**Kick-off: heavy-lift cargo drone for our field crews**

Our crews carry masts, cement and generators to sites without roads, and hire helicopters for it. We build most of our own field equipment, and want an unmanned cargo multirotor that we can also repair ourselves. We need 40 a year.

**Load.** 400 kg of cargo and fuel together, from four sling points of 100 kg each, at sea level in 15 °C air. Cargo may hang 100 mm off centre. At take-off we want 10 % more thrust than weight for 20 s. Take-off mass should be 650 kg, so 250 kg empty.

**Duty.** 2.5 h in the air with 250 kg of cargo, cruising at 70 km/h. Crews have only pump petrol from cans. It works from -10 to 35 °C, in rain and dust; on hot days it may carry less. It must survive touching down at 0.8 m/s.

**Transport.** Two people make it ready for transport without tools, with its blades on. It then goes through the door of a 20 ft container (2.34 m wide, 2.28 m high) and into its 5.87 m length.

**Safety.** It flies only over closed ground, so one engine is acceptable. One fault in the electrical supply must leave it able to land under control. The ground crew must be able to stop it by radio, and by hand from outside every blade's reach.

**Cost.** Aim for EUR 90,000 to build, bought units included.

**Making.** We have a general fabrication shop with machining, sheet and tube work, certified welding and assembly. Regular suppliers do castings, forgings, gears, plastics, composites, joinery, heat treatment, coatings and electronics.

**Design reasoning**

**Lifting nearly 700 kg on one engine**

I start with weight, because everything follows from it. My list of masses comes to about 288 kg empty, not 250, so I size for 688 kg, or 6,750 N. Small electric rotors will hold attitude and can carry some 700 N of that. Two large rotors then lift 3,020 N each.

The container limits their size. With 1.2 m blades, ideal hover power is 3,020^1.5 / √(2 × 1.225 × 4.52) = 50 kW each, or 63 kW at an assumed figure of merit of 0.79. With 95 % through the drive and 13 kW for generators, the engine gives 2 × 63 / 0.95 + 13 = 146 kW. Blades of 1.0 m would need 172 kW.

A flat-four aero engine of this power weighs 120 kg or more. A superbike's V4 with its own gearbox gives 164 kW from 73 kg and costs less, so I take that, with its shafts upright. The price is far shorter overhaul intervals.

Electric lift would spare me a gearbox. But generator, controller and motor together pass about 80 %: 126 / 0.8 + 13 = 171 kW, more than the engine has. So the lift rotors are driven mechanically. Shafts with a bevel box under each rotor would work, but add two oil-filled housings at the ends of the booms. Toothed belts need none, and they take up the frame's movement.

The engine's output turns at 5,800 rpm with 270 N m. A 17-tooth pinion drives a row of five equal 31-tooth wheels, with one idler on the near side and two on the far side, so the rotors turn opposite ways and cancel each other's torque. Belts from 28 to 44 teeth bring the ratio to 2.87. Each rotor gets 270 × 2.87 × 0.95 / 2 = 368 N m at full power, and needs about 320 in hover.

Grinding 200 wheels a year costs money, so the 16MnCr5 teeth are hobbed, hardened and phosphated. For that they are coarse and steep: module 4 at 25°, under 135 N m / 34 mm = 4 kN. Each belt pulls 78 kW / 11.9 m/s = 6.6 kN at take-off. I set it to 4 kN a span, which leaves 0.7 kN in the slack one. The belts are rated at about 95 kW and changed every 300 h.

The rotors could be moulded in carbon, but two hands mean two sets of moulds for 40 rotors each. I rout them from laminated beech. Wood swells, so six M8 screws pull through stacks of disc springs, and four pins carry the torque. The hub is 7075 on a hexagon of the 42CrMo4 mast. A toothed 7075 drum runs on taper roller bearings round a fixed spindle, which stands in a milled bridge across the boom. The bridge slides 8 mm each way to tension the belt.

**A frame that folds to 2.07 m**

The frame is welded from sawn 6061-T6 tube. Our own people can cut and replace any member, and 40 a year pays for no castings. The booms taper from 665 mm between chord centres to 185 mm. The belts load them most, because they pull 222 mm above the boom's middle. That gives 8 kN × 222 / (2 × 185) + 8 / 4 = 6.8 kN in a 20 × 2 mm top chord at the cheek, about 50 MPa.

Four corner masts stand at 1,400 by 1,395 mm from the centre. Each has an 890 mm propeller above and one below, directly driven. In hover a motor needs about 4 N m, and at full thrust 6.4; it is rated at 5, with 8 at peak. The eight have some 55 N each in hand: 8 × 55 × 1.4 m = 620 N m. Even the whole 400 kg hung 100 mm off centre takes 392, but toward a corner only four of them can work against it.

Yaw comes from four vanes in the downwash. I estimate 60 N on each at 30°, which is 4 × 60 × 1.59 m = 380 N m. Acting about 105 mm from the hinge, it asks 6.3 N m of a servo rated at 7.

A telescopic arm would be short, but loose at its joints. Instead, an arm and a spar meet at each mast and make a rigid triangle. Two sprung 10 mm pins lock them. Pulled, they free the spar to swing 90° and the arm 38°, and straps hold both. The hinges' forks and lugs are milled, and reamed in line after welding, because welding moves them. Zinc plating can turn their 12.9 screws brittle, so these are bought baked.

The skids are 42CrMo4, hardened after welding, on four rubber buffers. Over 30 mm of stroke they take 20 kN × 0.03 / 2 = 300 J; touchdown needs ½ × 688 × 0.8² = 220 J.

**Fuel, heat and wiring in one body**

At 0.32 kg/kWh, hover burns 47 kg/h. Two rotomoulded HDPE tanks of 96 l hold 140 kg, which leaves 260 kg for cargo. They balance each other at the ends of the frame. A bright sheet stands between each tank and the engine, the exhaust pipes are wrapped, and the tail pipe leaves through the far side. Beyond each tank hangs a radiator with its fan.

The cover's roof and ends are vacuum formed in ASA; flat panels are 5052 sheet, laser-cut and bent. Both processes need little tooling.

Each gearbox output also turns a 6.5 kW generator. They feed two separate 48 V buses, each with its own battery, fuse and contactor. With only the 12 V battery behind them, control board, contactors and engine controller would all fail at once. So each 48 V battery also feeds a 12 V converter of 25 A, ahead of its contactor. The right one is the reserve for the board and the contactors, which are fused at 20 A, and the left one for the engine controller, fused at 25 A. Diodes at the inlets keep a short in the first supply from pulling down the second. A bus drives the upper rotors of its own end and the lower ones of the other, so every corner keeps one rotor if a bus fails. Motor leads run down the corner posts, past the hinge axes and along the arms' low chords. The stop button sits on the right nose, 1.5 m from the nearest lift rotor's axis.

Assembly starts with the welded frame, then panels, belly and skids. Engine, exhaust and gearbox are joined on the bench and go in through the frame's right end. Masts and belts come next, then tanks, radiators and electronics, then arms, wiring and cover; the lift blades go on last. For service, the roof hatch opens the electrics, and the belts run out through windows in the side panels.

**Where it stands against the brief**

- Payload of 400 kg: to be tested. On paper it hovers in still air, but the downwash on the frame costs about 4 %, which leaves only some 2 % of continuous reserve, and the weight of the stronger motors asked for below will take some of that. On hot days or high ground the cargo must be cut.
- Four sling points of 100 kg: met by the eyes, each rated at 400 kg. The welded beams that hold them are to be proof-loaded.
- Take-off reserve of 10 %: about 15 % after that loss, for 30 s, with the generators' load switched off and the batteries feeding the control rotors. That counts all eight at full thrust, and steering takes some of it back. To be tested.
- Empty mass of 250 kg: missed, at an estimated 288 kg; take-off mass is 688 kg instead of 650. I see no cheap way to shed 38 kg, and the stronger motors asked for below will add a few more. Will you accept 688 and those few, or a load of 362 less those few?
- 2.5 h with 250 kg: 140 / 47 = 3.0 h on paper, or 140 / 49 = 2.9 h with the downwash loss, to be tested.
- Pump petrol from cans: open. The tanks fill through dry-break couplings, and a hand pump with the mating hose isn't in the model yet. It must be added, and the engine's octane number checked.
- Cruise at 70 km/h: to be tested. The rigid rotors shake the frame twice a turn, and some boom welds may see more than they can bear for ever. A strain survey must clear this speed.
- Cargo 100 mm off centre: missed. With the whole 400 kg hung toward one corner, that corner's two motors need 50 of the 55 N they have in hand, and run at some 6.2 N m, above their rated 5. Motors rated above 6.2 must replace them, at some cost in weight.
- Touchdown at 0.8 m/s: to be drop-tested. The 300 J suffice only while the rotors still carry the weight and both skids land together. Landing on one skid, with 150 J at hand, must be worked out before release, and may need taller buffers. The full 20 kN brings the bottom rails' welds to about 100 MPa, close to what softened 6061 bears.
- Container: met, at 2.07 m wide, 1.09 m high and at most 5.20 m long, with the propellers turned lengthwise. The lift rotors are geared together, and both can be turned by hand to within 30° of that.
- Folding without tools: met in layout, with two pull pins and two straps a corner; two people have yet to try it. An arm that is neither locked nor strapped bears only about 95 N at its mast, so crews must strap it.
- Electrical fault: missed. Losing one 48 V bus leaves a rotor at every corner, and landing like that is to be tested. With the cargo hung 100 mm toward a corner, one rotor must then give 392 / 1.98 = 198 N, against some 143 now, so the new motors must reach that and leave some for steering, with propellers, speed controllers and fuses to match. If the 12 V battery or its lead fails, even by a short, the two converters carry the control board, the contactors and the engine controller. The model that follows doesn't have the stronger motors, and cannot be released without them.
- Stops: met in layout, by button and radio. The button lies 0.3 m outside the lift rotors' discs and 0.7 m outside the nearest corner propeller's. There is no brake, so the lift rotors coast to rest. I must measure for how long; will you accept that time, or do you want a brake?
- Rain, dust and temperature: to be tested.
- EUR 90,000: not costed; all parts and hours must be priced before release. The motorcycle engine, beech rotors, unground gears, stock tube and low-tool covers serve it.

Other weak spots remain. Losing the engine or a belt loses the aircraft, which is why the ground below stays closed. Gears that leave the quench worse than ISO grade 9 must be ground after all.

design.py (build123d, millimetres) builds the pieces and their assembly, and ends with product, the parts list, where each made piece names the folder of its shop programs. Its other words: bodies: what moves as one, the first standing still; joins: how the copies of a body hold; joints: a tree, each at 0 in the pose drawn; stops: copies that meet at the end of a range; couples: gears, screws, belts and cables; cables: drawn only; order: each copy with the way it comes from, and how far; show: about six seconds of the product at work; yearly: how many are made in a year; spec: the ratings, loads, sizes and flows of such a product; drives: what moves each axis; tools: tool points with their payload; balances: it walks, flies, swims or balances; tolerances: datums, sizes and fits that matter, by piece. Part 1 of 6:

FILE: design.py
"""Heavy-lift cargo multirotor: a petrol engine drives two lift rotors by belts, eight electric rotors and four vanes steer."""

import functools
import math
from typing import NamedTuple

from build123d import *


# Tube stock: width, height, wall; round tube has no height
RAIL_TUBE, BEAM_TUBE = (25, 25, 2.5), (25, 50, 2.5)
BOTTOM_RAIL_TUBE, SKID_BEAM_TUBE, FLOOR_TUBE = (25, 50, 3), (40, 50, 2.5), (25, 25, 1.5)
CHORD_TUBE, HEAVY_TUBE, LIGHT_TUBE = (20, 20, 2), (20, 20, 2.5), (20, 20, 1.5)
WEB_TUBE, SPAR_WEB_TUBE = (16, 16, 1.2), (12, 12, 1)
RUNG_TUBE, MAST_TUBE = (20, 0, 1.2), (28, 0, 2)
SKID_RAIL_TUBE, SKID_TUBE, STRUT_TUBE = (25, 25, 2), (28, 0, 1.5), (25, 0, 3)
SLEEVE_TUBE, RAIL_SLEEVE_TUBE = (12, 0, 1.5), (14, 0, 1.5)  # keep an M8 or M10 bolt from crushing a tube
RAIL, CHORD, SLEEVE_HOLE = RAIL_TUBE[0], CHORD_TUBE[0], SLEEVE_TUBE[0] + 0.2

# Centre frame, to the tubes' middles
POST_X, SIDE_Y, TOP_Z, BOTTOM_Z = 830, 380, 915, 250
BOOM_X = 215
TIE_Z = 907
TANK_BEAM_X, FLOOR_BEAM_X, SKID_BEAM_X = 450, 570, 700
INNER_Y, OUTER_Y = SIDE_Y - RAIL / 2, SIDE_Y + RAIL / 2
END_X, FLOOR_Z = POST_X + RAIL / 2, BOTTOM_Z + RAIL / 2
KEEL_Z = FLOOR_Z - BEAM_TUBE[1]
BEAM_Z = (FLOOR_Z + KEEL_Z) / 2  # the bottom rails are as deep as the beams, and the belly's flanges cover their lower half
END_TIE_X = END_X - CHORD / 2

# Booms, arms and spars
MAST_X, MAST_Y = 1400, 1395
UPPER_Z, LOWER_Z = 680, 495
CHEEK_Y, CHEEK_LENGTH, CHEEK_BAR = MAST_Y, 180, 25
BOOM_POST_Y, BOOM_END_Y, BOOM_FOOT_Z = 1835, 2200, 455
RUNGS = [(1510, UPPER_Z), (BOOM_POST_Y, UPPER_Z), (BOOM_END_Y, UPPER_Z), (1342, LOWER_Z), (1490, LOWER_Z), (2130, LOWER_Z)]
ARM_ANGLE, ARM_LENGTH = 60, 1120
ARM_POSTS, BOOM_POSTS = (220, 577, 910), (225, 535, 790)  # from the root
SPAR_POST_X, SPAR_BAY, SPAR_RUN = 535, 287, 175
WEB_GAP = 26  # from a post's middle to the foot of a diagonal
BRACE_ROOT = (800, 408)

# Folding joints
FITTING, TONGUE, FORK_SLOT, FORK_BACK = 24, 10, 12.2, 24
THROAT_PLAY, STOP_LEVER = 0.5, 10  # the throat clears the tongue by more than welding moves the pin's hole
FORK_THROAT = FITTING / 2 + THROAT_PLAY
OVERSWING = math.degrees(math.asin(FORK_THROAT / math.hypot(FITTING / 2, FITTING / 2))) - 45  # the open stop lies so far past the locked position
HINGE_PIN, HINGE_BUSH, HINGE_SHOULDER, PILOT_HOLE = 10, 12, 25, 6
HINGE_WASHER = (18, 10.2, 1)  # the upper hinge carries the weight between two of these; the lower one floats
ARM_FOLD, SPAR_FOLD = 38, 90  # folded so far, the lower propeller clears the vane however it stands
SPAR_HINGE_X, LOCK_OFFSET, COLLAR_SEAT, COLLAR_D = 255, 33, 20, 38
LOCK_THREAD, LOCK_PITCH, LOCK_STROKE, LOCK_BODY = 16, 1.5, 18, 32  # indexing plunger M16 x 1.5
LOCK_HOLE, COLLAR_BORE, CUTTER_R = HINGE_PIN + 0.2, MAST_TUBE[0] + 0.2, 3.5
GUIDE_PIN, GUIDE_OFFSET, NOTCH_PLAY, NOTCH_FLARE, TONGUE_LEAD = 8, 17, 0.2, 30, 2.5  # a pin in the lock fork runs down a notch, and brings the plunger over its hole
LOCK_THROAT, LOCK_BACK = GUIDE_OFFSET + FITTING / 2, 38
STOW_STRAP, STOW_Z = (20, 1.5), 590  # width, thickness
ARM_WAY = Vector(1, 0).rotate(Axis.Z, ARM_ANGLE)
BRACE_WAY = Vector(1, 0).rotate(Axis.Z, 180 - ARM_ANGLE)
ARM_HINGE = Vector(MAST_X, MAST_Y) - ARM_WAY * ARM_LENGTH
TRUSS_LENGTH = ARM_LENGTH - FORK_BACK - COLLAR_SEAT
SPAR_ROOT_X, SPAR_TIP_X = SPAR_HINGE_X + FORK_BACK, MAST_X - LOCK_OFFSET - LOCK_BACK

# Control rotors
MAST_TOP_Z, MAST_FOOT_Z = 755, 400
MAST_L = MAST_TOP_Z - MAST_FOOT_Z
MOTOR_D, MOTOR_H, MOTOR_PILOT = 100, 45, 12
MOUNT_D, MOUNT_T, MOUNT_PLUG, MOUNT_PCD, MOUNT_BOLTS = 56, 5, 42, 44, (14, 30)
PROP_HUB_D, PROP_HUB_T, PROP_PCD = 88, 10, 40
DOME_H, DOME_TOP_D, DOME_FLOOR = 22, 54, 6
DOME_HOLLOW, DOME_HOLLOW_DEPTH = (52, 76), 10  # a ring in its underside
CAP_NUT_D, CAP_NUT_H = 26, 55
# Blade rows: radius, leading edge, trailing edge, their heights, half of nose and tail thickness, crown
PROP_ROWS = [(30, 22, -22, 5, 5, 4, 4, 0), (52, 22, -24, 6, 4, 3, 3, 0), (90, 25, -56, 11, -5, 2, 0.8, 3), (436, 17, -17, 8, 2, 1, 0.5, 1), (445, 12, -13, 7, 3, 0.8, 0.5, 0.5)]
# Corner: x side, y side, sense of the upper rotor, angles of the upper and the lower propeller
CORNERS = {"near left": (-1, -1, 1, 89, -24), "near right": (1, -1, -1, -19, 91), "far left": (-1, 1, -1, 104, 61), "far right": (1, 1, 1, 23, 90)}

# Gearbox
# The teeth are few, coarse and steep, because they run unground: 4 kN at 20 m/s gives their flanks 1350 MPa at ISO grade 9, against 1500. Ground, module 3 at 20 degrees would do
MODULE, PINION_TEETH, WHEEL_TEETH, PRESSURE_ANGLE, BACKLASH, FACE = 4, 17, 31, 25, 0.2, 30
WHEEL_STEP, PINION_STEP = MODULE * WHEEL_TEETH, MODULE * (PINION_TEETH + WHEEL_TEETH) / 2
OUTPUT_Y = (3 * WHEEL_STEP + 2 * PINION_STEP) / 2
CRANK_Y = -OUTPUT_Y + WHEEL_STEP + PINION_STEP
IDLER_YS = (CRANK_Y - PINION_STEP, CRANK_Y + PINION_STEP, OUTPUT_Y - WHEEL_STEP)
OPEN_YS = (-OUTPUT_Y, CRANK_Y, OUTPUT_Y)
CASE_Z, CASE_H, CASE_FLOOR, CASE_ROOM_R, CASE_WALL, CASE_RIM_R, CASE_RIM_T = 663, 74, 6, 69, 4, 86, 10
BOSS_D, OUTPUT_BOSS_D, BOSS_H, PAD_W, PAD_H, WELL_R, OIL_WAY, OIL_WAY_Z = 68, 74, 34, 76, 22, 8.5, 17, 11
LID_T, LID_BOSS_H, LID_H, LID_BOSS_D, LID_RIB, LID_FILLET = 6, 23, 32, 86, 30, 10.5


class Taper(NamedTuple):
    """A taper roller bearing: bore, outside, width, the cup's width, and its raceway at back and mouth."""

    bore: float
    d: float
    t: float
    cup: float
    race: tuple


GEAR_TAPER, MAST_TAPER = Taper(30, 55, 17, 13, (44.2, 51.6)), Taper(35, 72, 18.25, 15, (59, 66.6))  # ISO 355 32006, 30207
FOOT_BEARING, HEAD_BEARING = (30, 62, 20), (35, 72, 23)  # spherical rollers 22206 and 22207 for the output shafts, C3 because both rings are tight: 1200 h under belt and teeth
RING_GRIP, SEAT_GRIP, HEAD_FLOAT = 0.015, 0.06, 0.3  # m5; a seat in aluminium that still grips in hot oil
JOURNAL, HEAD_JOURNAL = GEAR_TAPER.bore + RING_GRIP, HEAD_BEARING[0] + RING_GRIP
CUP_SEAT, FOOT_SEAT, HEAD_SEAT = (d - SEAT_GRIP for d in (GEAR_TAPER.d, FOOT_BEARING[1], HEAD_BEARING[1]))
SEAL_D, SEAL_T, HEAD_RELIEF_D = 47, 7, 65  # DIN 3760 30 x 47 x 7, 35 x 47 x 7
LOW_SEAT, HIGH_SEAT = 15, 89  # the taper bearings' shoulders, above the case's foot
SHIM = 0.5  # each pair of taper bearings is set by the choice of its shim
WHEEL_BORE, WHEEL_HUB_D, WHEEL_HUB, SHAFT_COLLAR_D, SHAFT_COLLAR = 35, 46, 36, 40, 4
WHEEL_RECESS, WHEEL_WEB, WHEEL_FILLET, WHEEL_HOLES, WHEEL_HOLE_D, WHEEL_HOLE_PCD, IDLER_BORE = (52, 92), 6, 2, 7, 16, 72, 18
WHEEL_Z = LOW_SEAT + GEAR_TAPER.t + SHAFT_COLLAR
PULLEY_BORE, TAIL, TAIL_D, TAIL_AF, TAIL_HEX, OUTPUT_HOLLOW = 32, 32, 28, 24, 22, (16, 135)
WHEEL_KEY, PULLEY_KEY = (10, 8, 32, 5), (10, 8, 56, 5)  # DIN 6885 A: width, height, length, depth in the shaft
KEYWAY_DEPTH = 3.3  # in the hubs
FLANGE_BOLT = (56, 25)  # bell and generators are screwed on from outside, into blind holes
CASE_BOLT_R, CASE_END_Y = 79, 365  # the rim's ends are flat, and pass between the side panels
CASE_BOLTS = [(s * CASE_BOLT_R, k * OUTPUT_Y / 3) for s in (-1, 1) for k in range(-3, 4)] + [(s * CASE_BOLT_R * 0.5, t * (OUTPUT_Y + CASE_BOLT_R * math.sin(math.pi / 3))) for s in (-1, 1) for t in (-1, 1)]
CASE_DOWELS, LID_JACKS = ([(s * CASE_BOLT_R, s * y) for s in (-1, 1)] for y in (228, 250))
LID_SLOT_TRAVEL, LID_SLOT_PLAY = 1, 0.04  # the near dowel places the lid; the far one only keeps it from turning, in a slot that points at the near one
# Engine oil at 3 bar fills a gallery in the lid. Eleven jets of 1 mm, 8.5 l/min in all, play on the five meshes and the six upper bearings.
# The lower bearings stand in it, 22 deep; over that level it runs back to the sump through two bores of 19.
GALLERY, GALLERY_COVER_T, GALLERY_SCREW_X, GALLERY_SCREW_STEP = (6, 3), 2, 10, 58
JET, JET_L, JET_BORE, TAPER_JET_R, HEAD_JET_R = 4, 4, 1, 20, 30
FEED_Y, FEED_Z, BREATHER = 82, 17, (52, 88)
DRAINS, RETURNS = [(52, -190), (52, 125)], [(-50, IDLER_YS[0] - 49), (-50, sum(IDLER_YS[1:]) / 2)]  # none lies over the exhaust
DRAIN_D, RETURN_D, RETURN_BORE, RETURN_PAD_R, DRAIN_PITCH = 12, 26, 19, 19, 1.5  # M12 x 1.5, M26 x 1.5
BELL_H, BELL_D, BELL_BORE, BELL_WEB, BELL_FLANGE_D, BELL_FLANGE_T, BELL_PCD, SPIGOT = 71, 168, 160, 8, 206, 8, 188, 3

# Belts and lift masts
# Polyurethane belt with carbon cords, 8MGT: rated about 95 kW on 28 grooves at 3100 rpm, and driven through the clutch's damper. It is changed every 300 h.
BELT_PITCH, BELT_W, BELT_LENGTH, BELT_LAND, BELT_BACK = 8, 62, 2520, 0.8, 1.7
PULLEY_TEETH, DRUM_TEETH = 28, 44
GROOVE_R, GROOVE_DEPTH, GROOVE_FLANK, GROOVE_TIP_R = 2.2, 3.5, 15, 0.8  # Poly Chain GT 8M; its flank curve is a straight between two arcs
PULLEY_R, DRUM_R = (n * BELT_PITCH / (2 * math.pi) for n in (PULLEY_TEETH, DRUM_TEETH))
BELT_FREE = BELT_LENGTH - math.pi * (PULLEY_R + DRUM_R)
BELT_SPAN = (BELT_FREE + math.sqrt(BELT_FREE**2 - 8 * (DRUM_R - PULLEY_R) ** 2)) / 4
ROTOR_Y = OUTPUT_Y + BELT_SPAN
DRUM_Z, DRUM_H, DRUM_PCD, DRUM_SCREWS = 776, 66, 92, 8
LINER_D, LINER_COLLAR, LINER_FOOT, LINER_SHOULDER_D, DRUM_SEATS, SHRINK = 79, (82, 3), 12, 64, (17.25, 41.75), 0.09
DRUM_LID_D, PULLEY_CAP_D, PULLEY_CAP_T, GUIDE_T, CAP_EDGE = 116, 76, 7, 3, 5
PULLEY_HUB_D, PULLEY_FLANGE_T, PULLEY_PCD = 44, 4, 54
DOWEL, DOWEL_L, DRUM_DOWEL = 6, 16, 7
BRIDGE_W, BRIDGE_T, BRIDGE_BOSS_D, BRIDGE_FOOT, BRIDGE_FOOT_T, BRIDGE_FILLET = 50, 45, 80, 134, 14, 6
BRIDGE_BOLT, BRIDGE_TRAVEL, BRIDGE_SCREW = 49, 8, 10  # each way; over all of it the washers lie flat, clear of the fillets
BRIDGE_SLOT_Y = BRIDGE_BOLT - BRIDGE_TRAVEL - BRIDGE_SCREW / 2
BRIDGE_SLOTS, BRIDGE_SHIM, BRIDGE_HOLLOW = (13, 10.2), 1.5, (36, 155)  # the inner slot is wide, for plumbing the spindle
JACK_BLOCK, JACK_DROP, JACK_L, PLUMB_JACK_Y, PLUMB_JACK_GAP = (16, 15, 30), 9, 45, 30, 4
BRIDGE_Z = UPPER_Z + FITTING / 2 - BRIDGE_T
SPINDLE_D, SPINDLE_FOOT_D, SPINDLE_FOOT_T, SPINDLE_PCD, SPINDLE_HOLLOW = 40, 74, 8, 58, (25, 110)
RETAINER_D, RETAINER_T = 44, 5
SUPPORT_RING = (45, 35.1, 2.5)  # DIN 988: the 30207 wants a shoulder of 42 or more, and the spindle's must pass the seal
LIFT_MAST_D, LIFT_MAST_BORE, LIFT_FLANGE_D, LIFT_FLANGE_T, LIFT_FILLET, LIFT_SPIGOT = 42, 28, 108, 12, 3, 4
HUB_Z, HUB_D, HUB_T, HUB_BOSS_D, HUB_H, HUB_AF, HUB_PCD = 1014, 100, 24, 50, 38, 32, 72
HUB_THREAD, HUB_THREAD_PITCH, LIFT_AF, LIFT_CORNERS_D = 20, 1.5, HUB_AF - 0.1, 36
HUB_WASHER = (44, 21, 8)  # DIN 7349: it spans the hub's hexagon, and takes the thrust to the nut
DRIVE_PIN, DRIVE_PIN_L, DRIVE_PIN_OUT, DRIVE_PCDS = 10, 35, 24, (78, 70)  # four pins drive the rotor, in a pattern that only the right hand fits
HUB_PLATE_T, HUB_PLATE_HOLE, HUB_PLATE_EDGE, HUB_SINK = 8, 30, 4, 20
# Wood swells and shrinks, so each of the six screws pulls through a stack of disc springs, 1.8 shorter than free, to a locking nut under the hub.
# It keeps 5 to 8 kN over 0.8 of swelling, and the wide flange stays shut under the hub moment of forward flight
HUB_FLANGE_D, HUB_RIM_T, HUB_WELL, HUB_SCREW_L = 140, 4, (19, 21), 90
HUB_FOOT_D, HUB_KNEE_T, HUB_FILLET = 70, 8, 4  # that moment bends the flange both ways at every turn, so it thickens toward the mast and runs into the pilot with a fillet
CONE_WASHERS = {6: (14, 6.4, 1.5), 8: (18, 8.4, 2)}  # DIN 6796: outside, bore, thickness
STACK_DISCS, STACK_PITCH = 9, 2.4  # 2.6 free
ROTOR_T = 48
# The blades are pitched to take the engine's whole power at its rated speed; at the root their trailing edges reach below the hub.
ROTOR_ROWS = [(80, 88, -88, 24, 24, 24, 24, 0), (135, 84, -108, 29, -2, 17, 9, 4), (195, 80, -128, 34, -19, 11, 2, 12), (650, 66, -94, 36, -5, 4.5, 1.2, 16), (1135, 52, -60, 31, 19, 2.2, 1, 8),
              (1170, 46, -55, 30, 21, 2, 1, 6), (1191, 32, -41, 29, 23, 2, 1, 4), (1200, 12, -21, 27, 26, 1.5, 1, 1)]
ROTOR_ANGLES = {"near": 43, "far": 77}

# Yaw vanes
VANE_Y, VANE_LENGTH, VANE_Z, VANE_DEPTH, VANE_R, VANE_T, VANE_SWING = 1346, 482, 392, 287, 10, 0.5, 30
RIB_T, RIB_DEPTH, VANE_DRIVE = 8, 235, 8
HANGER_T, HANGER_W, HANGER_GAP, SERVO_BOLT = 8, 20, 4, 20
VANE_TENON, PIVOT_GAP, PIVOT_SPACER, PIVOT_SHOULDER = 8, 11.5, 10, 20  # the vane slides over the servo's square, then the spacer keeps it there
VANE_LEAN = math.degrees(math.asin((VANE_R - 0.1) / VANE_DEPTH))

# Skids
SKID_X, SKID_Y, SKID_STRAIGHT, SKID_BEND_R, SKID_RISE, SKID_TIP = 75, 460, 1750, 60, 57, 128
STRUT_SPAN, STRUT_R, STRUT_BEND = 1590, 120, 55
BEAM_XS = (-SKID_BEAM_X, -BOOM_X, BOOM_X, SKID_BEAM_X)
# Four rubber buffers and the sprung gear give 30 mm and take 300 J, or 20 kN, before anything yields; that bends the welded bottom rails to 100 MPa.
SKID_RAIL_Y, BUFFER_D, BUFFER_H, BUFFER_STUD, BUFFER_BOSS = 255, 50, 40, 28, (18, 44)
SLING_Y, SLING_SLEEVE, SLING_BORE, SLEEVE_FLANGE_T = 330, (15, 32), 10.5, 3  # shank and flange

# Cover
SHEET, SHELL, HATCH_T, HATCH_W, NUT_FLANGE = 0.8, 2, 2, 500, 0.8
ROOF_TOP_Z, ROOF_END_Z, ROOF_RIM_Z, ROOF_Y, ROOF_DRAFT, ROOF_SHOULDER, ROOF_EDGE_R = 998, 921, 918, 366, 4, 14, 14
ROOF_R = (END_X**2 + (ROOF_TOP_Z - ROOF_END_Z) ** 2) / (2 * (ROOF_TOP_Z - ROOF_END_Z))
ROOF_OPENING = (1500, 420)
ROOF_SCREW_XS, HATCH_SCREW_Y = range(-800, 801, 200), 232
HATCH_SEAL, HATCH_SEAL_LAND, HATCH_GAP = (9, 4), 4, 2.8  # the heads of closed rivet nuts keep the gap in which the seal is squeezed
ROOF_TAB_XS, ROOF_TAB_T, ROOF_TAB_Z = (-520, -140, 140, 520), 10, 936
CAP_X, CAP_TIP_X, CAP_R, CAP_MID_Z, CAP_LOW_Z, CAP_DRAFT, CAP_LIP_DRAFT, CAP_CORNER_R, CAP_EDGE_R = 844, 985, 590, 560, 213, 8, 4, 24, 18
CAP_OPENING, CAP_SCREW_ANGLES = (420, 500), (-27, 0, 29)
END_HATCH_FROM, END_HATCH_TO = -31.5, 36.3  # degrees round the nose
LOUVRE_ANGLES, LOUVRE, LOUVRE_YS = range(-23, 14, 3), (195, 23), (-105, 105)
PANEL_LOW_Z, PANEL_TOP_Z, WINDOW_W, WINDOW_Z, WINDOW_R, WINDOW_LIP = 263, 896, 164, 560, 4, 7
EAR, EAR_ZS, EAR_SCREW, EAR_SCREW_ZS = 30, (330, 770), 19, (355, 550, 745)
PANEL_RIVET_ZS, CABLE_NOTCH, NOTCH_R = (290, 480, 670, 860), (773, 816, 872), 6
SWITCH_Y, SWITCH_ANGLES, SWITCH_HOLE = 290, (-8, -16), 22.3  # stop button and key, on the nose and outside every rotor's disc
VENT, VENT_ROWS, VENT_YS = (24, 8), ((125, 120), (305, 120), (765, 90)), range(-320, 321, 32)  # cooling air comes in through the belly; rows: x, length
SMALL_GROMMET, LARGE_GROMMET = (12, 8), (25, 19)  # hole, bore
BELLY_FLANGE, BELLY_PLAY, WELD_SCATTER, BELLY_RIVET_YS, POST_DRAIN = 25, 2, 3, (-298, -130, 130, 298), 10
ANTENNA_AT, RANGER_AT = (75, -300), (-790, -100)

# Under the cover
ENGINE_MOUNT_Y, ENGINE_MOUNT_H, ENGINE_FOOT_T = 165, 30, 11
ENGINE_Z = CASE_Z - BELL_H
PORT_X, PORT_Y, PORT_Z, PORT_BOLT = 270, 10, 430, 32
PIPE_TUBE, TAIL_TUBE, PIPE_R, PIPE_FLANGE_T, PIPE_SOCKET, GASKET_T = (45, 0, 1.5), (60, 0, 1.5), 90, 6, 40, 1
FLANGE_Y = PORT_Y + GASKET_T
WRAP_T, WRAP_START = 3, 25
SILENCER_Y, SILENCER_D, SILENCER_L, SILENCER_EDGE_R = 235, 120, 280, 16
DRIP_YS, DRIP_W, DRIP_SKIRT, DRIP_LIP, DRIP_POST, DRIP_STUD, DRIP_PCD = (140, 358), 286, 80, 10, 30, 10, 116
OUTLET_Y, CLAMP_L = SILENCER_Y + SILENCER_D / 2 + 30, 44
TAIL_STRAIGHTS, TAIL_BEND, TAIL_R, TAIL_HOLE = (90, 60), 35, 120, 90  # it blows out through the far side, away from cargo and air intakes
SHIELD_X, SHIELD_W, SHIELD_FLANGE, SHIELD_SCREW_Y, SHIELD_WINDOW, SHIELD_WINDOW_Z = 368, 600, 22, 130, (64, 170, 12), 768
TANK_X, TANK, TANK_R, TANK_WALL = 580, (380, 610, 480), 40, 4  # 96 l, on three beams
TANK_GROOVE, TANK_GROOVE_PLAY, TANK_RAMP = 3, 1, 27  # for the straps and the outer beams
TANK_RIB_ZS, TANK_RIB, TANK_RIB_W, TANK_RIB_RAMP, TANK_RIB_R = (115, 225, 335), 26, 34, 60, 8  # hoops all round
TANK_Z = FLOOR_Z - TANK_GROOVE
PUMP_X, FILLER_X = -55, 45  # from the tank's middle
NECK_D, NECK_PITCH, NECK_H, NECK_BORE, NECK_FOOT, NECK_HOLE = 70, 4, 26, 42, (84, 4), 50  # two threaded necks are spin-welded into its top
NECK_SEAL, SEAL_RECESS, NECK_FLANGE = (56, 42, 2.5), (62, 2), (67, 4)  # a lock ring draws each flange down on the neck's rim, and squeezes its seal by a fifth
RING_D, RING_BORE, RING_H, RING_LIP = 82, 48, 26, 4
FLANGE_Z = TANK[2] + NECK_H
NIPPLE_Z, NIPPLE_REACH, FILL_HOSE, VENT_HOSE, TANK_VENT_Y = 17, 22, 14, 12, -319  # filling at 30 l/min makes 0.02 bar across roll-over valve and vent hose
FILL_X, FILL_Z = TANK_X + FILLER_X, TANK_Z + FLANGE_Z + NIPPLE_Z
STRAP_W, STRAP_T, STRAP_FOOT, STRAP_BOLT_Y, STRAP_WASHER = 25, 0.8, 22, 315, (18, 6.4, 1.6)
BULKHEAD_X, BULKHEAD_W, BULKHEAD_ZS, BULKHEAD_SCREW_YS = END_X + NUT_FLANGE, 716, (240, 914), (-300, 0, 300)
RADIATOR_Z, RADIATOR, FAN_D, RADIATOR_BOLT, AIR_OPENING = 530, (42, 660, 530), 385, (318, 220), (500, 610, 20)
RADIATOR_HOLE = 7  # ISO 273 coarse, for M6
HOSE_Y, HOSE_ZS, HOSE_D, HOSE_ELBOW, HOSE_STUB = -165, (290, 755), 30, 36, 32
SHROUD_H, FAN_H, FAN_LEAD_Y, FAN_LEAD_Z = 18, 45, -30, 864
TRAY_Z, TRAY_W, TRAY_T, TRAY_LIP, TRAY_SCREW_YS = 812, 600, 1.2, 20, (-220, 220)
TRAY_L = END_TIE_X - BOOM_X - CHORD - 2 * NUT_FLANGE - 0.1
TRAY_X = (END_TIE_X + BOOM_X) / 2
FUSE_BLOCK_X, BAR_X, BAR_L, BAR_W, BAR_T, BAR_POST_Y, BAR_POST_H = 125, 180, 300, 20, 4, 138, 25
BAR_TERMINAL_YS, BAR_LUGS = (-105, -60, 0, 60, 105, FAN_LEAD_Y), ("Feed lug", "Feed lug", "Main lug", "Feed lug", "Feed lug", "Fan lug")
CABLE_LUGS = {"Main lug": (8, 17, 2.4, 11, 32), "Feed lug": (6, 12, 2, 8, 23), "Fan lug": (6, 12, 1.7, 6, 20)}  # screw, the palm's width and thickness, barrel, reach
BAR_SCREWS = {6: 16, 8: 20}  # each goes through washer, lug and bar to a conical spring washer and a nut
DECK, DECK_T, DECK_SCREW_Y = (2 * BOOM_X + CHORD, 410), 1.5, 150
BOARD, BOARD_T, BOARD_HOLES, BOARD_AT, BOARD_POST = (160, 110), 1.6, (150, 100), (0, 120), 8
# Bought boxes: length, width, height. Each has a flange at both ends, and is screwed down from above.
BOXES = {"Buffer battery": (150, 190, 75), "Converter": (130, 90, 45), "Speed controller": (110, 50, 28), "Rectifier": (150, 130, 55), "Contactor": (64, 56, 60), "Main fuse": (80, 30, 28), "Fuse block": (44, 240, 30), "Engine controller": (130, 90, 32),
         "Starter battery": (150, 86, 64), "Radio modem": (76, 50, 20), "Satellite receiver": (66, 66, 22), "Flight controller": (84, 56, 30), "Ground sensor": (50, 36, 22)}
BOX_FLANGE, BOX_FLANGE_T, CLINCH_HOLE = 14, 3, 5.4
TRAY_BOXES = [("Buffer battery", -180, -10), ("Rectifier", -180, 200), ("Converter", -180, -220), ("Main fuse", -55, -150), ("Contactor", 50, -150), ("Fuse block", FUSE_BLOCK_X, 0), *[("Speed controller", x, s * 240) for s in (-1, 1) for x in (40, 190)]]
DECK_BOXES = [("Flight controller", 0, 0), ("Satellite receiver", 140, 0), ("Radio modem", -140, 0), ("Engine controller", -100, -130), ("Starter battery", 100, -130)]

# ISO metric threads: pitch, clearance hole
PITCH = {3: 0.5, 4: 0.7, 5: 0.8, 6: 1, 8: 1.25, 10: 1.5, 12: 1.75, 16: 2}
CLEAR = {3: 3.4, 4: 4.5, 5: 5.5, 6: 6.6, 8: 9, 10: 11, 12: 13.5}
DRILL_POINT = 118
WASHERS = {6: (12, 6.4, 1.6), 8: (16, 8.4, 1.6), 10: (20, 10.5, 2)}  # ISO 7089
RIVET_HOLE, NUT_HOLE = 4.1, {4: 6.1, 6: 9.1}  # the frame's are drilled after welding, through the clamped sheets

UP, DOWN = (0, 0, 1), (0, 0, -1)
ON_FLOOR = (Align.CENTER, Align.CENTER, Align.MIN)
SIDES = (-1, 1)


def sin(degrees):
    return math.sin(math.radians(degrees))


def cos(degrees):
    return math.cos(math.radians(degrees))


def tan(degrees):
    return math.tan(math.radians(degrees))


def at(point, way=UP, x=None):
    """A place whose z points along way."""
    return Location(Plane(origin=point, z_dir=way, x_dir=x))


def ring_of(count, pcd, first=0):
    return [(pcd / 2 * cos(first + 360 * k / count), pcd / 2 * sin(first + 360 * k / count)) for k in range(count)]


class Bore(NamedTuple):
    """A drilled hole: mouth, direction, size and depth; if tapped, d and depth are the thread's."""

    mouth: tuple
    way: tuple
    d: float
    depth: float
    tap: bool = False
    sink: float = 0
    ream: bool = False
    fine: float = 0

    @property
    def pitch(self):
        return self.fine or PITCH[self.d]


def hole_of(bore):
    """The metal that a hole takes away. Under a thread the core hole runs three pitches on."""
    place = Plane(origin=bore.mouth, z_dir=bore.way)
    tool = Solid.make_cylinder(bore.d / 2, bore.depth + 1, place.offset(-1))
    if bore.tap:
        tool += Solid.make_cylinder((bore.d - bore.pitch) / 2, bore.depth + 3 * bore.pitch, place)
    if bore.sink:
        tool += Solid.make_cone(bore.sink / 2, bore.d / 2, (bore.sink - bore.d) / 2, place)
    return tool


def drilled(bores):
    return [hole_of(bore) for bore in bores]


def turned(profile, bores=(), rounds=()):
    """A piece turned about z from its (diameter, z) outline, then drilled; rounds: (corner, radius)."""
    with BuildPart() as piece:
        with BuildSketch(Plane.XZ) as outline:
            Polygon(*[(d / 2, z) for d, z in profile], align=None)
            for (d, z), r in rounds:
                fillet(outline.vertices().sort_by_distance((d / 2, z, 0))[0], r)
        revolve(outline.sketch, Axis.Z)
        if bores:
            add(drilled(bores), mode=Mode.SUBTRACT)
    return piece.part


# ---------------------------------------------------------------- tubes


class Tube(NamedTuple):
    """A sawn length along x. The mitres lean in the plane of the truss, x y; place is where it lies in that plane."""

    stock: tuple
    length: float
    mitres: tuple = (0, 0)
    bores: tuple = ()
    place: Location = Location()


def sawn(tube):
    w, h, wall = tube.stock
    with BuildPart() as piece:
        with BuildSketch(Plane.YZ.offset(-2 * w)) as section:
            if h:
                RectangleRounded(w, h, 2 * wall)
                RectangleRounded(w - 2 * wall, h - 2 * wall, wall, mode=Mode.SUBTRACT)
            else:
                Circle(w / 2)
                Circle(w / 2 - wall, mode=Mode.SUBTRACT)
        extrude(section.sketch, tube.length + 4 * w)
        split(bisect_by=Plane((0, 0, 0), z_dir=(1, -tan(tube.mitres[0]), 0)), keep=Keep.TOP)
        split(bisect_by=Plane((tube.length, 0, 0), z_dir=(1, -tan(tube.mitres[1]), 0)), keep=Keep.BOTTOM)
        if tube.bores:
            add(drilled(tube.bores), mode=Mode.SUBTRACT)
    return piece.part


def member(stock, a, b, face_a, face_b):
    """The tube from a to b in a truss, whose ends butt on faces that slope by these angles."""
    slope = math.degrees(math.atan2(b[1] - a[1], b[0] - a[0]))
    return Tube(stock, math.dist(a, b), tuple((slope - face) % 180 - 90 for face in (face_a, face_b)), place=Location((*a, 0), slope))


def wall_holes(stock, xs, face, d, through=False):
    """Holes along a tube, into the face that looks along face = (y, z)."""
    across = stock[0] if face[0] else stock[1] or stock[0]
    return tuple(Bore((x, face[0] * across / 2, face[1] * across / 2), (0, -face[0], -face[1]), d, across if through else stock[2] + 1) for x in xs)


def tapered_truss(name, length, posts, top_stock, rising=True):
    """Chords that run from the frame's rails to the spar's depth, with posts and falling diagonals, and rising ones too if asked."""
    slopes = [math.degrees(math.atan2(tip - root, length)) for root, tip in ((TOP_Z, UPPER_Z), (BOTTOM_Z, LOWER_Z))]
    top = lambda s: (s, TOP_Z + s * tan(slopes[0]) - CHORD / 2 / cos(slopes[0]))
    low = lambda s: (s, BOTTOM_Z + s * tan(slopes[1]) + CHORD / 2 / cos(slopes[1]))
    tubes = {f"{name} top chord": member(top_stock, (0, TOP_Z), (length, UPPER_Z), 90, 90), f"{name} low chord": member(CHORD_TUBE, (0, BOTTOM_Z), (length, LOWER_Z), 90, 90)}
    for size, s in zip(BAYS, posts):
        tubes[f"{name} {size} post"] = member(WEB_TUBE, low(s), top(s), slopes[1], slopes[0])
    for size, a, b in zip(BAYS, (0, *posts), (*posts, length)):
        tubes[f"{name} {size} tie"] = member(WEB_TUBE, low(b - WEB_GAP), top(a + WEB_GAP), slopes[1], slopes[0])
        if rising:
            tubes[f"{name} {size} strut"] = member(WEB_TUBE, low(a + WEB_GAP), top(b - WEB_GAP), slopes[1], slopes[0])
    return tubes


BAYS = ("long", "middle", "short", "end")
CHEEK_IN_Y, CHEEK_OUT_Y = CHEEK_Y - CHEEK_LENGTH / 2, CHEEK_Y + CHEEK_LENGTH / 2
WEB_LOW_Z, WEB_TOP_Z = LOWER_Z + CHORD / 2, UPPER_Z - CHORD / 2
RAIL_START_X, ACROSS = POST_X - RAIL / 2, 2 * INNER_Y
BOOM_BAY = BOOM_END_Y - BOOM_POST_Y
SKID_RAIL_X, SKID_RAIL_Z = SKID_X - (STRUT_SPAN + 2 * RAIL) / 2, KEEL_Z - SLEEVE_FLANGE_T - BUFFER_H - RAIL / 2


def from_side(ys):
    return [INNER_Y + y for y in ys]


def both(value):
    return (-value, value)


def floor_holes(stock, through=(), top=(), under=()):
    """A cross member's holes: (ys, diameter) right through, in its top and in its underside."""
    return sum((wall_holes(stock, from_side(ys), (0, z), d, thru) for rows, z, thru in ((through, 1, True), (top, 1, False), (under, -1, False)) for ys, d in rows), ())


TUBES = {
    "Side rail": Tube(RAIL_TUBE, 2 * RAIL_START_X),
    "Bottom rail": Tube(BOTTOM_RAIL_TUBE, 2 * RAIL_START_X),
    "Corner post": Tube(RAIL_TUBE, TOP_Z + RAIL / 2 - KEEL_Z, bores=wall_holes(RAIL_TUBE, [z - KEEL_Z for z in PANEL_RIVET_ZS], (0, 1), RIVET_HOLE)),
    "Side post": Tube(RAIL_TUBE, TOP_Z - BOTTOM_Z - RAIL, bores=wall_holes(RAIL_TUBE, [z - FLOOR_Z for z in PANEL_RIVET_ZS], (0, 1), RIVET_HOLE)),
    # Cross members
    "Engine beam": Tube(BEAM_TUBE, ACROSS, bores=floor_holes(BEAM_TUBE, through=[(both(SLING_Y), SLING_SLEEVE[0] + 0.2), ([CRANK_Y + y for y in both(ENGINE_MOUNT_Y)], SLEEVE_HOLE)], under=[(BELLY_RIVET_YS, RIVET_HOLE)])),
    "Skid beam": Tube(SKID_BEAM_TUBE, ACROSS, bores=floor_holes(SKID_BEAM_TUBE, through=[(both(SKID_RAIL_Y), BUFFER_BOSS[0] + 0.2)], top=[(both(STRAP_BOLT_Y), NUT_HOLE[6])], under=[(BELLY_RIVET_YS, RIVET_HOLE)])),
    "Beam sleeve": Tube(SLEEVE_TUBE, BEAM_TUBE[1]),
    "Tank beam": Tube(RAIL_TUBE, ACROSS, bores=floor_holes(RAIL_TUBE, top=[(both(STRAP_BOLT_Y), NUT_HOLE[6])])),
    "Floor beam": Tube(FLOOR_TUBE, ACROSS),
    "End sill": Tube(FLOOR_TUBE, ACROSS, bores=wall_holes(FLOOR_TUBE, from_side(BULKHEAD_SCREW_YS), (-1, 0), NUT_HOLE[4])),
    "End tie": Tube(CHORD_TUBE, ACROSS, bores=wall_holes(CHORD_TUBE, from_side(BULKHEAD_SCREW_YS), (-1, 0), NUT_HOLE[4]) + wall_holes(CHORD_TUBE, from_side(TRAY_SCREW_YS), (1, 0), NUT_HOLE[4])),
    "Middle tie": Tube(CHORD_TUBE, ACROSS, bores=wall_holes(CHORD_TUBE, from_side(TRAY_SCREW_YS), (-1, 0), NUT_HOLE[4]) + floor_holes(CHORD_TUBE, top=[(both(DECK_SCREW_Y), NUT_HOLE[4])])),
    **tapered_truss("Arm", TRUSS_LENGTH, ARM_POSTS, HEAVY_TUBE),
    **tapered_truss("Boom", CHEEK_IN_Y - OUTER_Y, BOOM_POSTS, CHORD_TUBE, rising=False),
    "Ladder chord": Tube(LIGHT_TUBE, BOOM_END_Y - CHORD / 2 - CHEEK_OUT_Y),
    "Ladder post": member(WEB_TUBE, (0, WEB_LOW_Z), (0, WEB_TOP_Z), 0, 0),
    "Ladder diagonal": member(WEB_TUBE, (0, WEB_TOP_Z), (BOOM_BAY - 90, WEB_LOW_Z), 0, 0),
    "Ladder end post": Tube(LIGHT_TUBE, UPPER_Z + CHORD / 2 - BOOM_FOOT_Z),
    "Rung": Tube(RUNG_TUBE, 2 * BOOM_X - CHORD),
    "Spar chord": Tube(LIGHT_TUBE, SPAR_TIP_X - SPAR_ROOT_X),
    "Spar post": member(SPAR_WEB_TUBE, (0, WEB_LOW_Z), (0, WEB_TOP_Z), 0, 0),
    "Spar diagonal": member(SPAR_WEB_TUBE, (0, WEB_LOW_Z), (SPAR_RUN, WEB_TOP_Z), 0, 0),
    "Corner mast": Tube(MAST_TUBE, MAST_L, bores=sum((wall_holes(MAST_TUBE, (x, MAST_L - x), face, CLEAR[5], True) for x, face in zip(MOUNT_BOLTS, ((0, 1), (1, 0)))), ())),
    "Skid rail": Tube(SKID_RAIL_TUBE, STRUT_SPAN + 2 * RAIL, bores=wall_holes(SKID_RAIL_TUBE, [x - SKID_RAIL_X for x in both(SKID_BEAM_X)], (0, 1), RAIL_SLEEVE_TUBE[0] + 0.2, True)),
    "Rail sleeve": Tube(RAIL_SLEEVE_TUBE, RAIL),
    "Skid tie": Tube(SKID_RAIL_TUBE, 2 * SKID_RAIL_Y - RAIL),
}


def make_side_rail():
    return sawn(TUBES["Side rail"])


def make_bottom_rail():
    return sawn(TUBES["Bottom rail"])


def make_corner_post():
    return sawn(TUBES["Corner post"])


def make_side_post():
    return sawn(TUBES["Side post"])


def make_engine_beam():
    return sawn(TUBES["Engine beam"])


def make_skid_beam():
    return sawn(TUBES["Skid beam"])


def make_beam_sleeve():
    return sawn(TUBES["Beam sleeve"])


def make_tank_beam():
    return sawn(TUBES["Tank beam"])


def make_floor_beam():
    return sawn(TUBES["Floor beam"])


def make_end_sill():
    return sawn(TUBES["End sill"])


def make_end_tie():
    return sawn(TUBES["End tie"])


def make_middle_tie():
    return sawn(TUBES["Middle tie"])


def make_arm_top_chord():
    return sawn(TUBES["Arm top chord"])


def make_arm_low_chord():
    return sawn(TUBES["Arm low chord"])


def make_arm_long_post():
    return sawn(TUBES["Arm long post"])


def make_arm_middle_post():
    return sawn(TUBES["Arm middle post"])


def make_arm_short_post():
    return sawn(TUBES["Arm short post"])


def make_arm_long_tie():
    return sawn(TUBES["Arm long tie"])


def make_arm_long_strut():
    return sawn(TUBES["Arm long strut"])


def make_arm_middle_tie():
    return sawn(TUBES["Arm middle tie"])


def make_arm_middle_strut():
    return sawn(TUBES["Arm middle strut"])


def make_arm_short_tie():
    return sawn(TUBES["Arm short tie"])


def make_arm_short_strut():
    return sawn(TUBES["Arm short strut"])


def make_arm_end_tie():
    return sawn(TUBES["Arm end tie"])


def make_arm_end_strut():
    return sawn(TUBES["Arm end strut"])


def make_boom_top_chord():
    return sawn(TUBES["Boom top chord"])


def make_boom_low_chord():
    return sawn(TUBES["Boom low chord"])


def make_boom_long_post():
    return sawn(TUBES["Boom long post"])


def make_boom_middle_post():
    return sawn(TUBES["Boom middle post"])


def make_boom_short_post():
    return sawn(TUBES["Boom short post"])


def make_boom_long_tie():
    return sawn(TUBES["Boom long tie"])


def make_boom_middle_tie():
    return sawn(TUBES["Boom middle tie"])


def make_boom_short_tie():
    return sawn(TUBES["Boom short tie"])


def make_boom_end_tie():
    return sawn(TUBES["Boom end tie"])


def make_ladder_chord():
    return sawn(TUBES["Ladder chord"])


def make_ladder_post():
    return sawn(TUBES["Ladder post"])


def make_ladder_diagonal():
    return sawn(TUBES["Ladder diagonal"])


def make_ladder_end_post():
    return sawn(TUBES["Ladder end post"])


def make_rung():
    return sawn(TUBES["Rung"])


def make_spar_chord():
    return sawn(TUBES["Spar chord"])

def make_spar_post():
    return sawn(TUBES["Spar post"])


def make_spar_diagonal():
    return sawn(TUBES["Spar diagonal"])


def make_corner_mast():
    return sawn(TUBES["Corner mast"])


def make_skid_rail():
    return sawn(TUBES["Skid rail"])


def make_rail_sleeve():
    return sawn(TUBES["Rail sleeve"])


def make_skid_tie():
    return sawn(TUBES["Skid tie"])


# ---------------------------------------------------------------- frame fittings


def flat(points):
    return [(p.X, p.Y) for p in points]


def milled(*shapes, r=CUTTER_R):
    """One outline, with the cutter's radius in its inside corners."""
    with BuildSketch() as outline:
        add(shapes)
        face = outline.face()
        inside = lambda corner: sum(face.is_inside((corner.X + x, corner.Y + y, 0)) for x, y in ring_of(36, 0.2, 1)) > 19
        if corners := [corner for corner in face.vertices() if inside(corner)]:
            fillet(corners, r)
    return outline.sketch


LUG_BORES = [Bore((0, 0, TONGUE / 2), DOWN, HINGE_BUSH, TONGUE, ream=True)]


def lug(block, tongue, bores):
    """A block of the fitting's height with a hinge tongue at half height."""
    with BuildPart() as piece:
        extrude(block := milled(block), FITTING / 2, both=True)
        extrude(milled(block, tongue), TONGUE / 2, both=True)
        add(drilled(bores), mode=Mode.SUBTRACT)
    return piece.part


def stop_tongue(angle, heel):
    """A tongue about its pin, pointing along x. The fork's throat meets one corner a little past open, and the other when folded by angle."""
    r, folded = FITTING / 2, Vector(FORK_THROAT, STOP_LEVER).rotate(Axis.Z, angle)
    with BuildSketch() as tongue:
        with BuildLine():
            nose = CenterArc((0, 0), r, 0, angle + math.degrees(math.atan2(STOP_LEVER, FORK_THROAT) - math.acos(r / folded.length)))
            Polyline(nose @ 1, folded, (-heel[0], r), (-heel[1], -r), (r, -r), (r, 0))
        make_face()
    return tongue.sketch


def make_post_lug():
    """On the corner post: the arm's hinge, with its pin at the origin, and the seat of the brace."""
    seat, side = Vector(BRACE_ROOT) - ARM_HINGE, BRACE_WAY.rotate(Axis.Z, -90) * FITTING / 2
    base, edge, ledge = OUTER_Y - ARM_HINGE.Y, END_X + 2 - ARM_HINGE.X, -FITTING / 2 - 2
    with BuildSketch() as block:
        Polygon(((seat - side).X, base), (edge, base), (edge, ledge), ((seat + side).X + 14, ledge), *flat([seat + side, seat - side]), align=None)
    return lug(block.sketch, stop_tongue(ARM_FOLD, (26, 13)).rotate(Axis.Z, ARM_ANGLE), LUG_BORES)


def make_cheek_lug():
    """On the boom's cheek: the spar's hinge, with its pin at the origin, and the seat of the brace."""
    seat, side = Vector(BRACE_ROOT) + BRACE_WAY * TRUSS_LENGTH - Vector(SPAR_HINGE_X, MAST_Y), BRACE_WAY.rotate(Axis.Z, -90) * FITTING / 2
    base, r = BOOM_X + CHORD / 2 - SPAR_HINGE_X, FITTING / 2
    with BuildSketch() as block:
        Polygon((base, (seat - side).Y), *flat([seat - side, seat + side]), (-r - 2, -r), (-r - 2, r), (base, r), align=None)
    with BuildSketch() as tongue:
        add(stop_tongue(SPAR_FOLD, (r + 4, r + 4)))
        Polygon((-r - 4, -r), *flat([seat + side]), (r, -r), align=None)
    return lug(block.sketch, tongue.sketch, LUG_BORES)


COLLAR_TONGUE = (LOCK_OFFSET + LOCK_THROAT - 0.5, FITTING - 1)
LEAD_END = COLLAR_D / 2 + 6  # where the chamfer runs out


def make_mast_collar():
    """Round the corner mast: the seat of the arm's chord and the tongue that the spar is pinned to. The spar comes in from +y."""
    length, width = COLLAR_TONGUE
    with BuildSketch() as block:
        Circle(COLLAR_D / 2)
        Rectangle(COLLAR_SEAT, FITTING, align=(Align.MAX, Align.CENTER), rotation=ARM_ANGLE)
    with BuildSketch() as notch:
        r, knee = (GUIDE_PIN + NOTCH_PLAY) / 2, 1.5
        Circle(r)
        Polygon((r, 0), (r, knee), (r + width * tan(NOTCH_FLARE), knee + width), (-r - width * tan(NOTCH_FLARE), knee + width), (-r, knee), (-r, 0), align=None)
    with BuildSketch() as tongue:
        Rectangle(length, width, align=(Align.MAX, Align.CENTER))
        fillet(tongue.vertices().group_by(Axis.X)[0].sort_by(Axis.Y)[0], 6)
    with BuildPart() as lead:
        size = TONGUE_LEAD + 1
        with BuildSketch(Plane.XY.offset(TONGUE / 2)), Locations((-LEAD_END - length / 2, width / 2 + 1)):
            SlotCenterToCenter(length, 2 * size)
        extrude(amount=0.1 - size, taper=45)
        mirror(about=Plane.XY)
    with BuildPart() as collar:
        add(lug(block.sketch, tongue.sketch, [Bore((x, 0, FITTING / 2), DOWN, d, FITTING) for x, d in ((-LOCK_OFFSET, LOCK_HOLE), (0, COLLAR_BORE))]))
        extrude(Pos(-LOCK_OFFSET - GUIDE_OFFSET, 0) * notch.sketch, TONGUE, both=True, mode=Mode.SUBTRACT)
        add(lead.part, mode=Mode.SUBTRACT)
    return collar.part


FORK_BORES = [Bore((0, 0, FITTING / 2), DOWN, HINGE_PIN, FITTING, ream=True)]
LOCK_BORES = [*FORK_BORES, Bore((GUIDE_OFFSET, 0, FITTING / 2), DOWN, GUIDE_PIN, FITTING, ream=True), Bore((0, 0, FITTING / 2), DOWN, LOCK_THREAD, (FITTING - FORK_SLOT) / 2, tap=True, fine=LOCK_PITCH)]


def forked(throat, back, bores):
    """Its holes are reamed in line after welding, as are the lugs'."""
    with BuildPart() as fork:
        with BuildSketch():
            Circle(FITTING / 2)
            Rectangle(back, FITTING, align=(Align.MIN, Align.CENTER))
        extrude(amount=FITTING / 2, both=True)
        Box(2 * throat, 2 * FITTING, FORK_SLOT, mode=Mode.SUBTRACT)
        add(drilled(bores), mode=Mode.SUBTRACT)
    return fork.part


def make_fork():
    return forked(FORK_THROAT, FORK_BACK, FORK_BORES)


def make_lock_fork():
    """At the spar's tip; the plunger that locks it to the mast is screwed into one cheek."""
    return forked(LOCK_THROAT, LOCK_BACK, LOCK_BORES)


def beam_boss(shank, flange, bore):
    """It goes through a beam from below, and is welded to both walls."""
    return [(bore, -SLEEVE_FLANGE_T), (flange, -SLEEVE_FLANGE_T), (flange, 0), (shank, 0), (shank, BEAM_TUBE[1]), (bore, BEAM_TUBE[1])]


SLING_SLEEVE_PROFILE, BUFFER_BOSS_PROFILE = beam_boss(*SLING_SLEEVE, SLING_BORE), beam_boss(*BUFFER_BOSS, 0)
BUFFER_BOSS_BORES = [Bore((0, 0, -SLEEVE_FLANGE_T), UP, 10, BUFFER_STUD + 3, tap=True)]


def make_sling_sleeve():
    return turned(SLING_SLEEVE_PROFILE)


def make_buffer_boss():
    return turned(BUFFER_BOSS_PROFILE, BUFFER_BOSS_BORES)


CHEEK_H = UPPER_Z - LOWER_Z + FITTING
CHEEK_BORES = [Bore((x, (CHEEK_H - BRIDGE_T) / 2, CHORD), DOWN, BRIDGE_SCREW, CHORD, tap=True) for x in both(BRIDGE_BOLT)]


def make_boom_cheek():
    """The node of the boom's side that takes the belt's pull from the bridge."""
    x, low, top, web = CHEEK_LENGTH / 2 - 16, CHEEK_BAR - CHEEK_H / 2, CHEEK_H / 2 - BRIDGE_T - PLUMB_JACK_GAP - JACK_BLOCK[1], 10
    with BuildPart() as cheek:
        with BuildSketch():
            Rectangle(CHEEK_LENGTH, CHEEK_H)
            with BuildSketch(mode=Mode.SUBTRACT) as windows:
                Polygon((-x, low), (x - web, low), (-x, top - web), align=None)
                Polygon((x, top), (web - x, top), (x, low + web), align=None)
                fillet(windows.vertices(), 7)
        extrude(amount=CHORD)
        add(drilled(CHEEK_BORES), mode=Mode.SUBTRACT)
    return cheek.part


JACK_BORES = [Bore((0, JACK_BLOCK[1] / 2, JACK_BLOCK[2] - JACK_DROP), (0, -1, 0), 8, JACK_BLOCK[1], tap=True)]


def make_tension_block():
    """Two are welded to each cheek. The screw of one pushes the bridge out against the belt."""
    with BuildPart() as block:
        Box(*JACK_BLOCK, align=ON_FLOOR)
        add(drilled(JACK_BORES), mode=Mode.SUBTRACT)
    return block.part


ROOF_WAY = Vector(0, cos(ROOF_DRAFT), sin(ROOF_DRAFT))
ROOF_SCREW = Vector(0, ROOF_Y - (ROOF_TAB_Z - ROOF_RIM_Z) * tan(ROOF_DRAFT), ROOF_TAB_Z)
TAB_SCREW = ROOF_SCREW - ROOF_WAY * (SHELL + 0.1) - Vector(0, INNER_Y, ROOF_RIM_Z)
ROOF_TAB_BORES = [Bore((TAB_SCREW.Y, TAB_SCREW.Z, ROOF_TAB_T / 2), (-ROOF_WAY.Y, -ROOF_WAY.Z, 0), 4, 12, tap=True)]


def make_roof_tab():
    """Welded inside the top rail; its step clears the roof's rim."""
    face = lambda z: TAB_SCREW.Y - (z - TAB_SCREW.Z) * tan(ROOF_DRAFT)
    with BuildPart() as tab:
        with BuildSketch():
            Polygon((0, -12), (0, -0.5), (face(-0.5), -0.5), (face(26), 26), (face(26) - 10, 26), (face(0) - 12, -12), align=None)
        extrude(amount=ROOF_TAB_T)
        add(drilled(ROOF_TAB_BORES), mode=Mode.SUBTRACT)
    return tab.part


# ---------------------------------------------------------------- bent tubes


class Run(NamedTuple):
    """A bent tube in the x y plane, from the origin along x: straights, and between them bends to the left."""

    stock: tuple
    straights: tuple
    bends: tuple
    radius: float


def bent(run):
    d, _, wall = run.stock
    with BuildPart() as piece:
        with BuildLine() as path:
            leg = Line((0, 0), (run.straights[0], 0))
            for angle, straight in zip(run.bends, run.straights[1:]):
                arc = JernArc(leg @ 1, leg % 1, run.radius, angle)
                leg = Line(arc @ 1, arc @ 1 + (arc % 1) * straight)
        with BuildSketch(Plane.YZ) as section:
            Circle(d / 2)
            Circle(d / 2 - wall, mode=Mode.SUBTRACT)
        sweep(section.sketch, path.line)
    return piece.part


SKID_Z = SKID_TUBE[0] / 2
STRUT_DROP = SKID_RAIL_Z - SKID_Z
STRUT_LEG = (STRUT_DROP - STRUT_R * (1 - cos(STRUT_BEND))) / sin(STRUT_BEND)
STRUT_REACH = SKID_Y - SKID_RAIL_Y - RAIL / 2
SKID_RUN = Run(SKID_TUBE, (SKID_TIP, SKID_STRAIGHT, SKID_TIP), (SKID_RISE, SKID_RISE), SKID_BEND_R)
STRUT_RUN = Run(STRUT_TUBE, (STRUT_REACH - STRUT_R * sin(STRUT_BEND) - STRUT_LEG * cos(STRUT_BEND), STRUT_LEG - 5), (STRUT_BEND,), STRUT_R)
PIPE_RUN = Run(PIPE_TUBE, (SILENCER_Y - FLANGE_Y - PIPE_FLANGE_T / 2 - PIPE_R, PORT_X - PIPE_R - SILENCER_L / 2 + PIPE_SOCKET), (90,), PIPE_R)
TAIL_RUN = Run(TAIL_TUBE, TAIL_STRAIGHTS, (TAIL_BEND,), TAIL_R)


def make_skid():
    return bent(SKID_RUN)


def make_skid_strut():
    with BuildPart() as strut:
        add(bent(STRUT_RUN))
        with Locations((STRUT_REACH, STRUT_DROP)):
            Hole(SKID_TUBE[0] / 2)  # coped to the skid
    return strut.part


def make_exhaust_pipe():
    return bent(PIPE_RUN)


def make_tail_pipe():
    return bent(TAIL_RUN)


def port_plate(bore, thickness):
    with BuildPart() as plate:
        with BuildSketch():
            RectangleRounded(2 * PORT_BOLT + 22, PIPE_TUBE[0] + 16, 11)
            Circle(bore / 2, mode=Mode.SUBTRACT)
            with Locations(*[(x, 0) for x in both(PORT_BOLT)]):
                Circle(CLEAR[8] / 2, mode=Mode.SUBTRACT)
        extrude(amount=thickness)
    return plate.part


def make_exhaust_flange():
    return port_plate(PIPE_TUBE[0] + 0.3, PIPE_FLANGE_T)


# ---------------------------------------------------------------- gearbox


def gear_outline(module, teeth, backlash):
    """Involute teeth; the first points along x."""
    pitch = module * teeth / 2
    base, root, tip = pitch * cos(PRESSURE_ANGLE), pitch - 1.25 * module, pitch + module
    involute = lambda r: math.tan(a := math.acos(min(base / r, 1))) - a
    half = lambda r: (math.pi / 2 - backlash / module) / teeth + involute(pitch) - involute(r)
    low = max(base, root + 0.3 * module)
    edges = []
    for k in range(teeth):
        point = lambda r, a: Vector(r * math.cos(a + 2 * math.pi * k / teeth), r * math.sin(a + 2 * math.pi * k / teeth))
        foot = min(half(low) + 0.4 * module / root, 0.95 * math.pi / teeth)
        for s in SIDES:
            edges.append(Edge.make_three_point_arc(*[point(r, s * half(r)) for r in (low, (low + tip) / 2, tip)]))
            edges.append(Edge.make_three_point_arc(point(low, s * half(low)), point(0.7 * root + 0.3 * low, s * (0.7 * half(low) + 0.3 * foot)), point(root, s * foot)))
        edges.append(Edge.make_three_point_arc(point(tip, -half(tip)), point(tip, 0), point(tip, half(tip))))
        edges.append(Edge.make_line(point(root, foot), point(root, 2 * math.pi / teeth - foot)))
    return Face(Wire(edges))


def toothed(blank, outline, z0, z1):
    """Cuts the gaps of these teeth into a turned blank."""
    with BuildPart() as gear:
        add(blank)
        with BuildSketch(Plane.XY.offset(z0)) as gaps:
            Circle(outline.bounding_box().max.X + 2)
            add(outline, mode=Mode.SUBTRACT)
        extrude(gaps.sketch, z1 - z0, mode=Mode.SUBTRACT)
    return gear.part


def hub_keyway(bore, key, length):
    return Solid.make_box(bore / 2 + KEYWAY_DEPTH, key[0], length, Plane((0, -key[0] / 2, 0)))
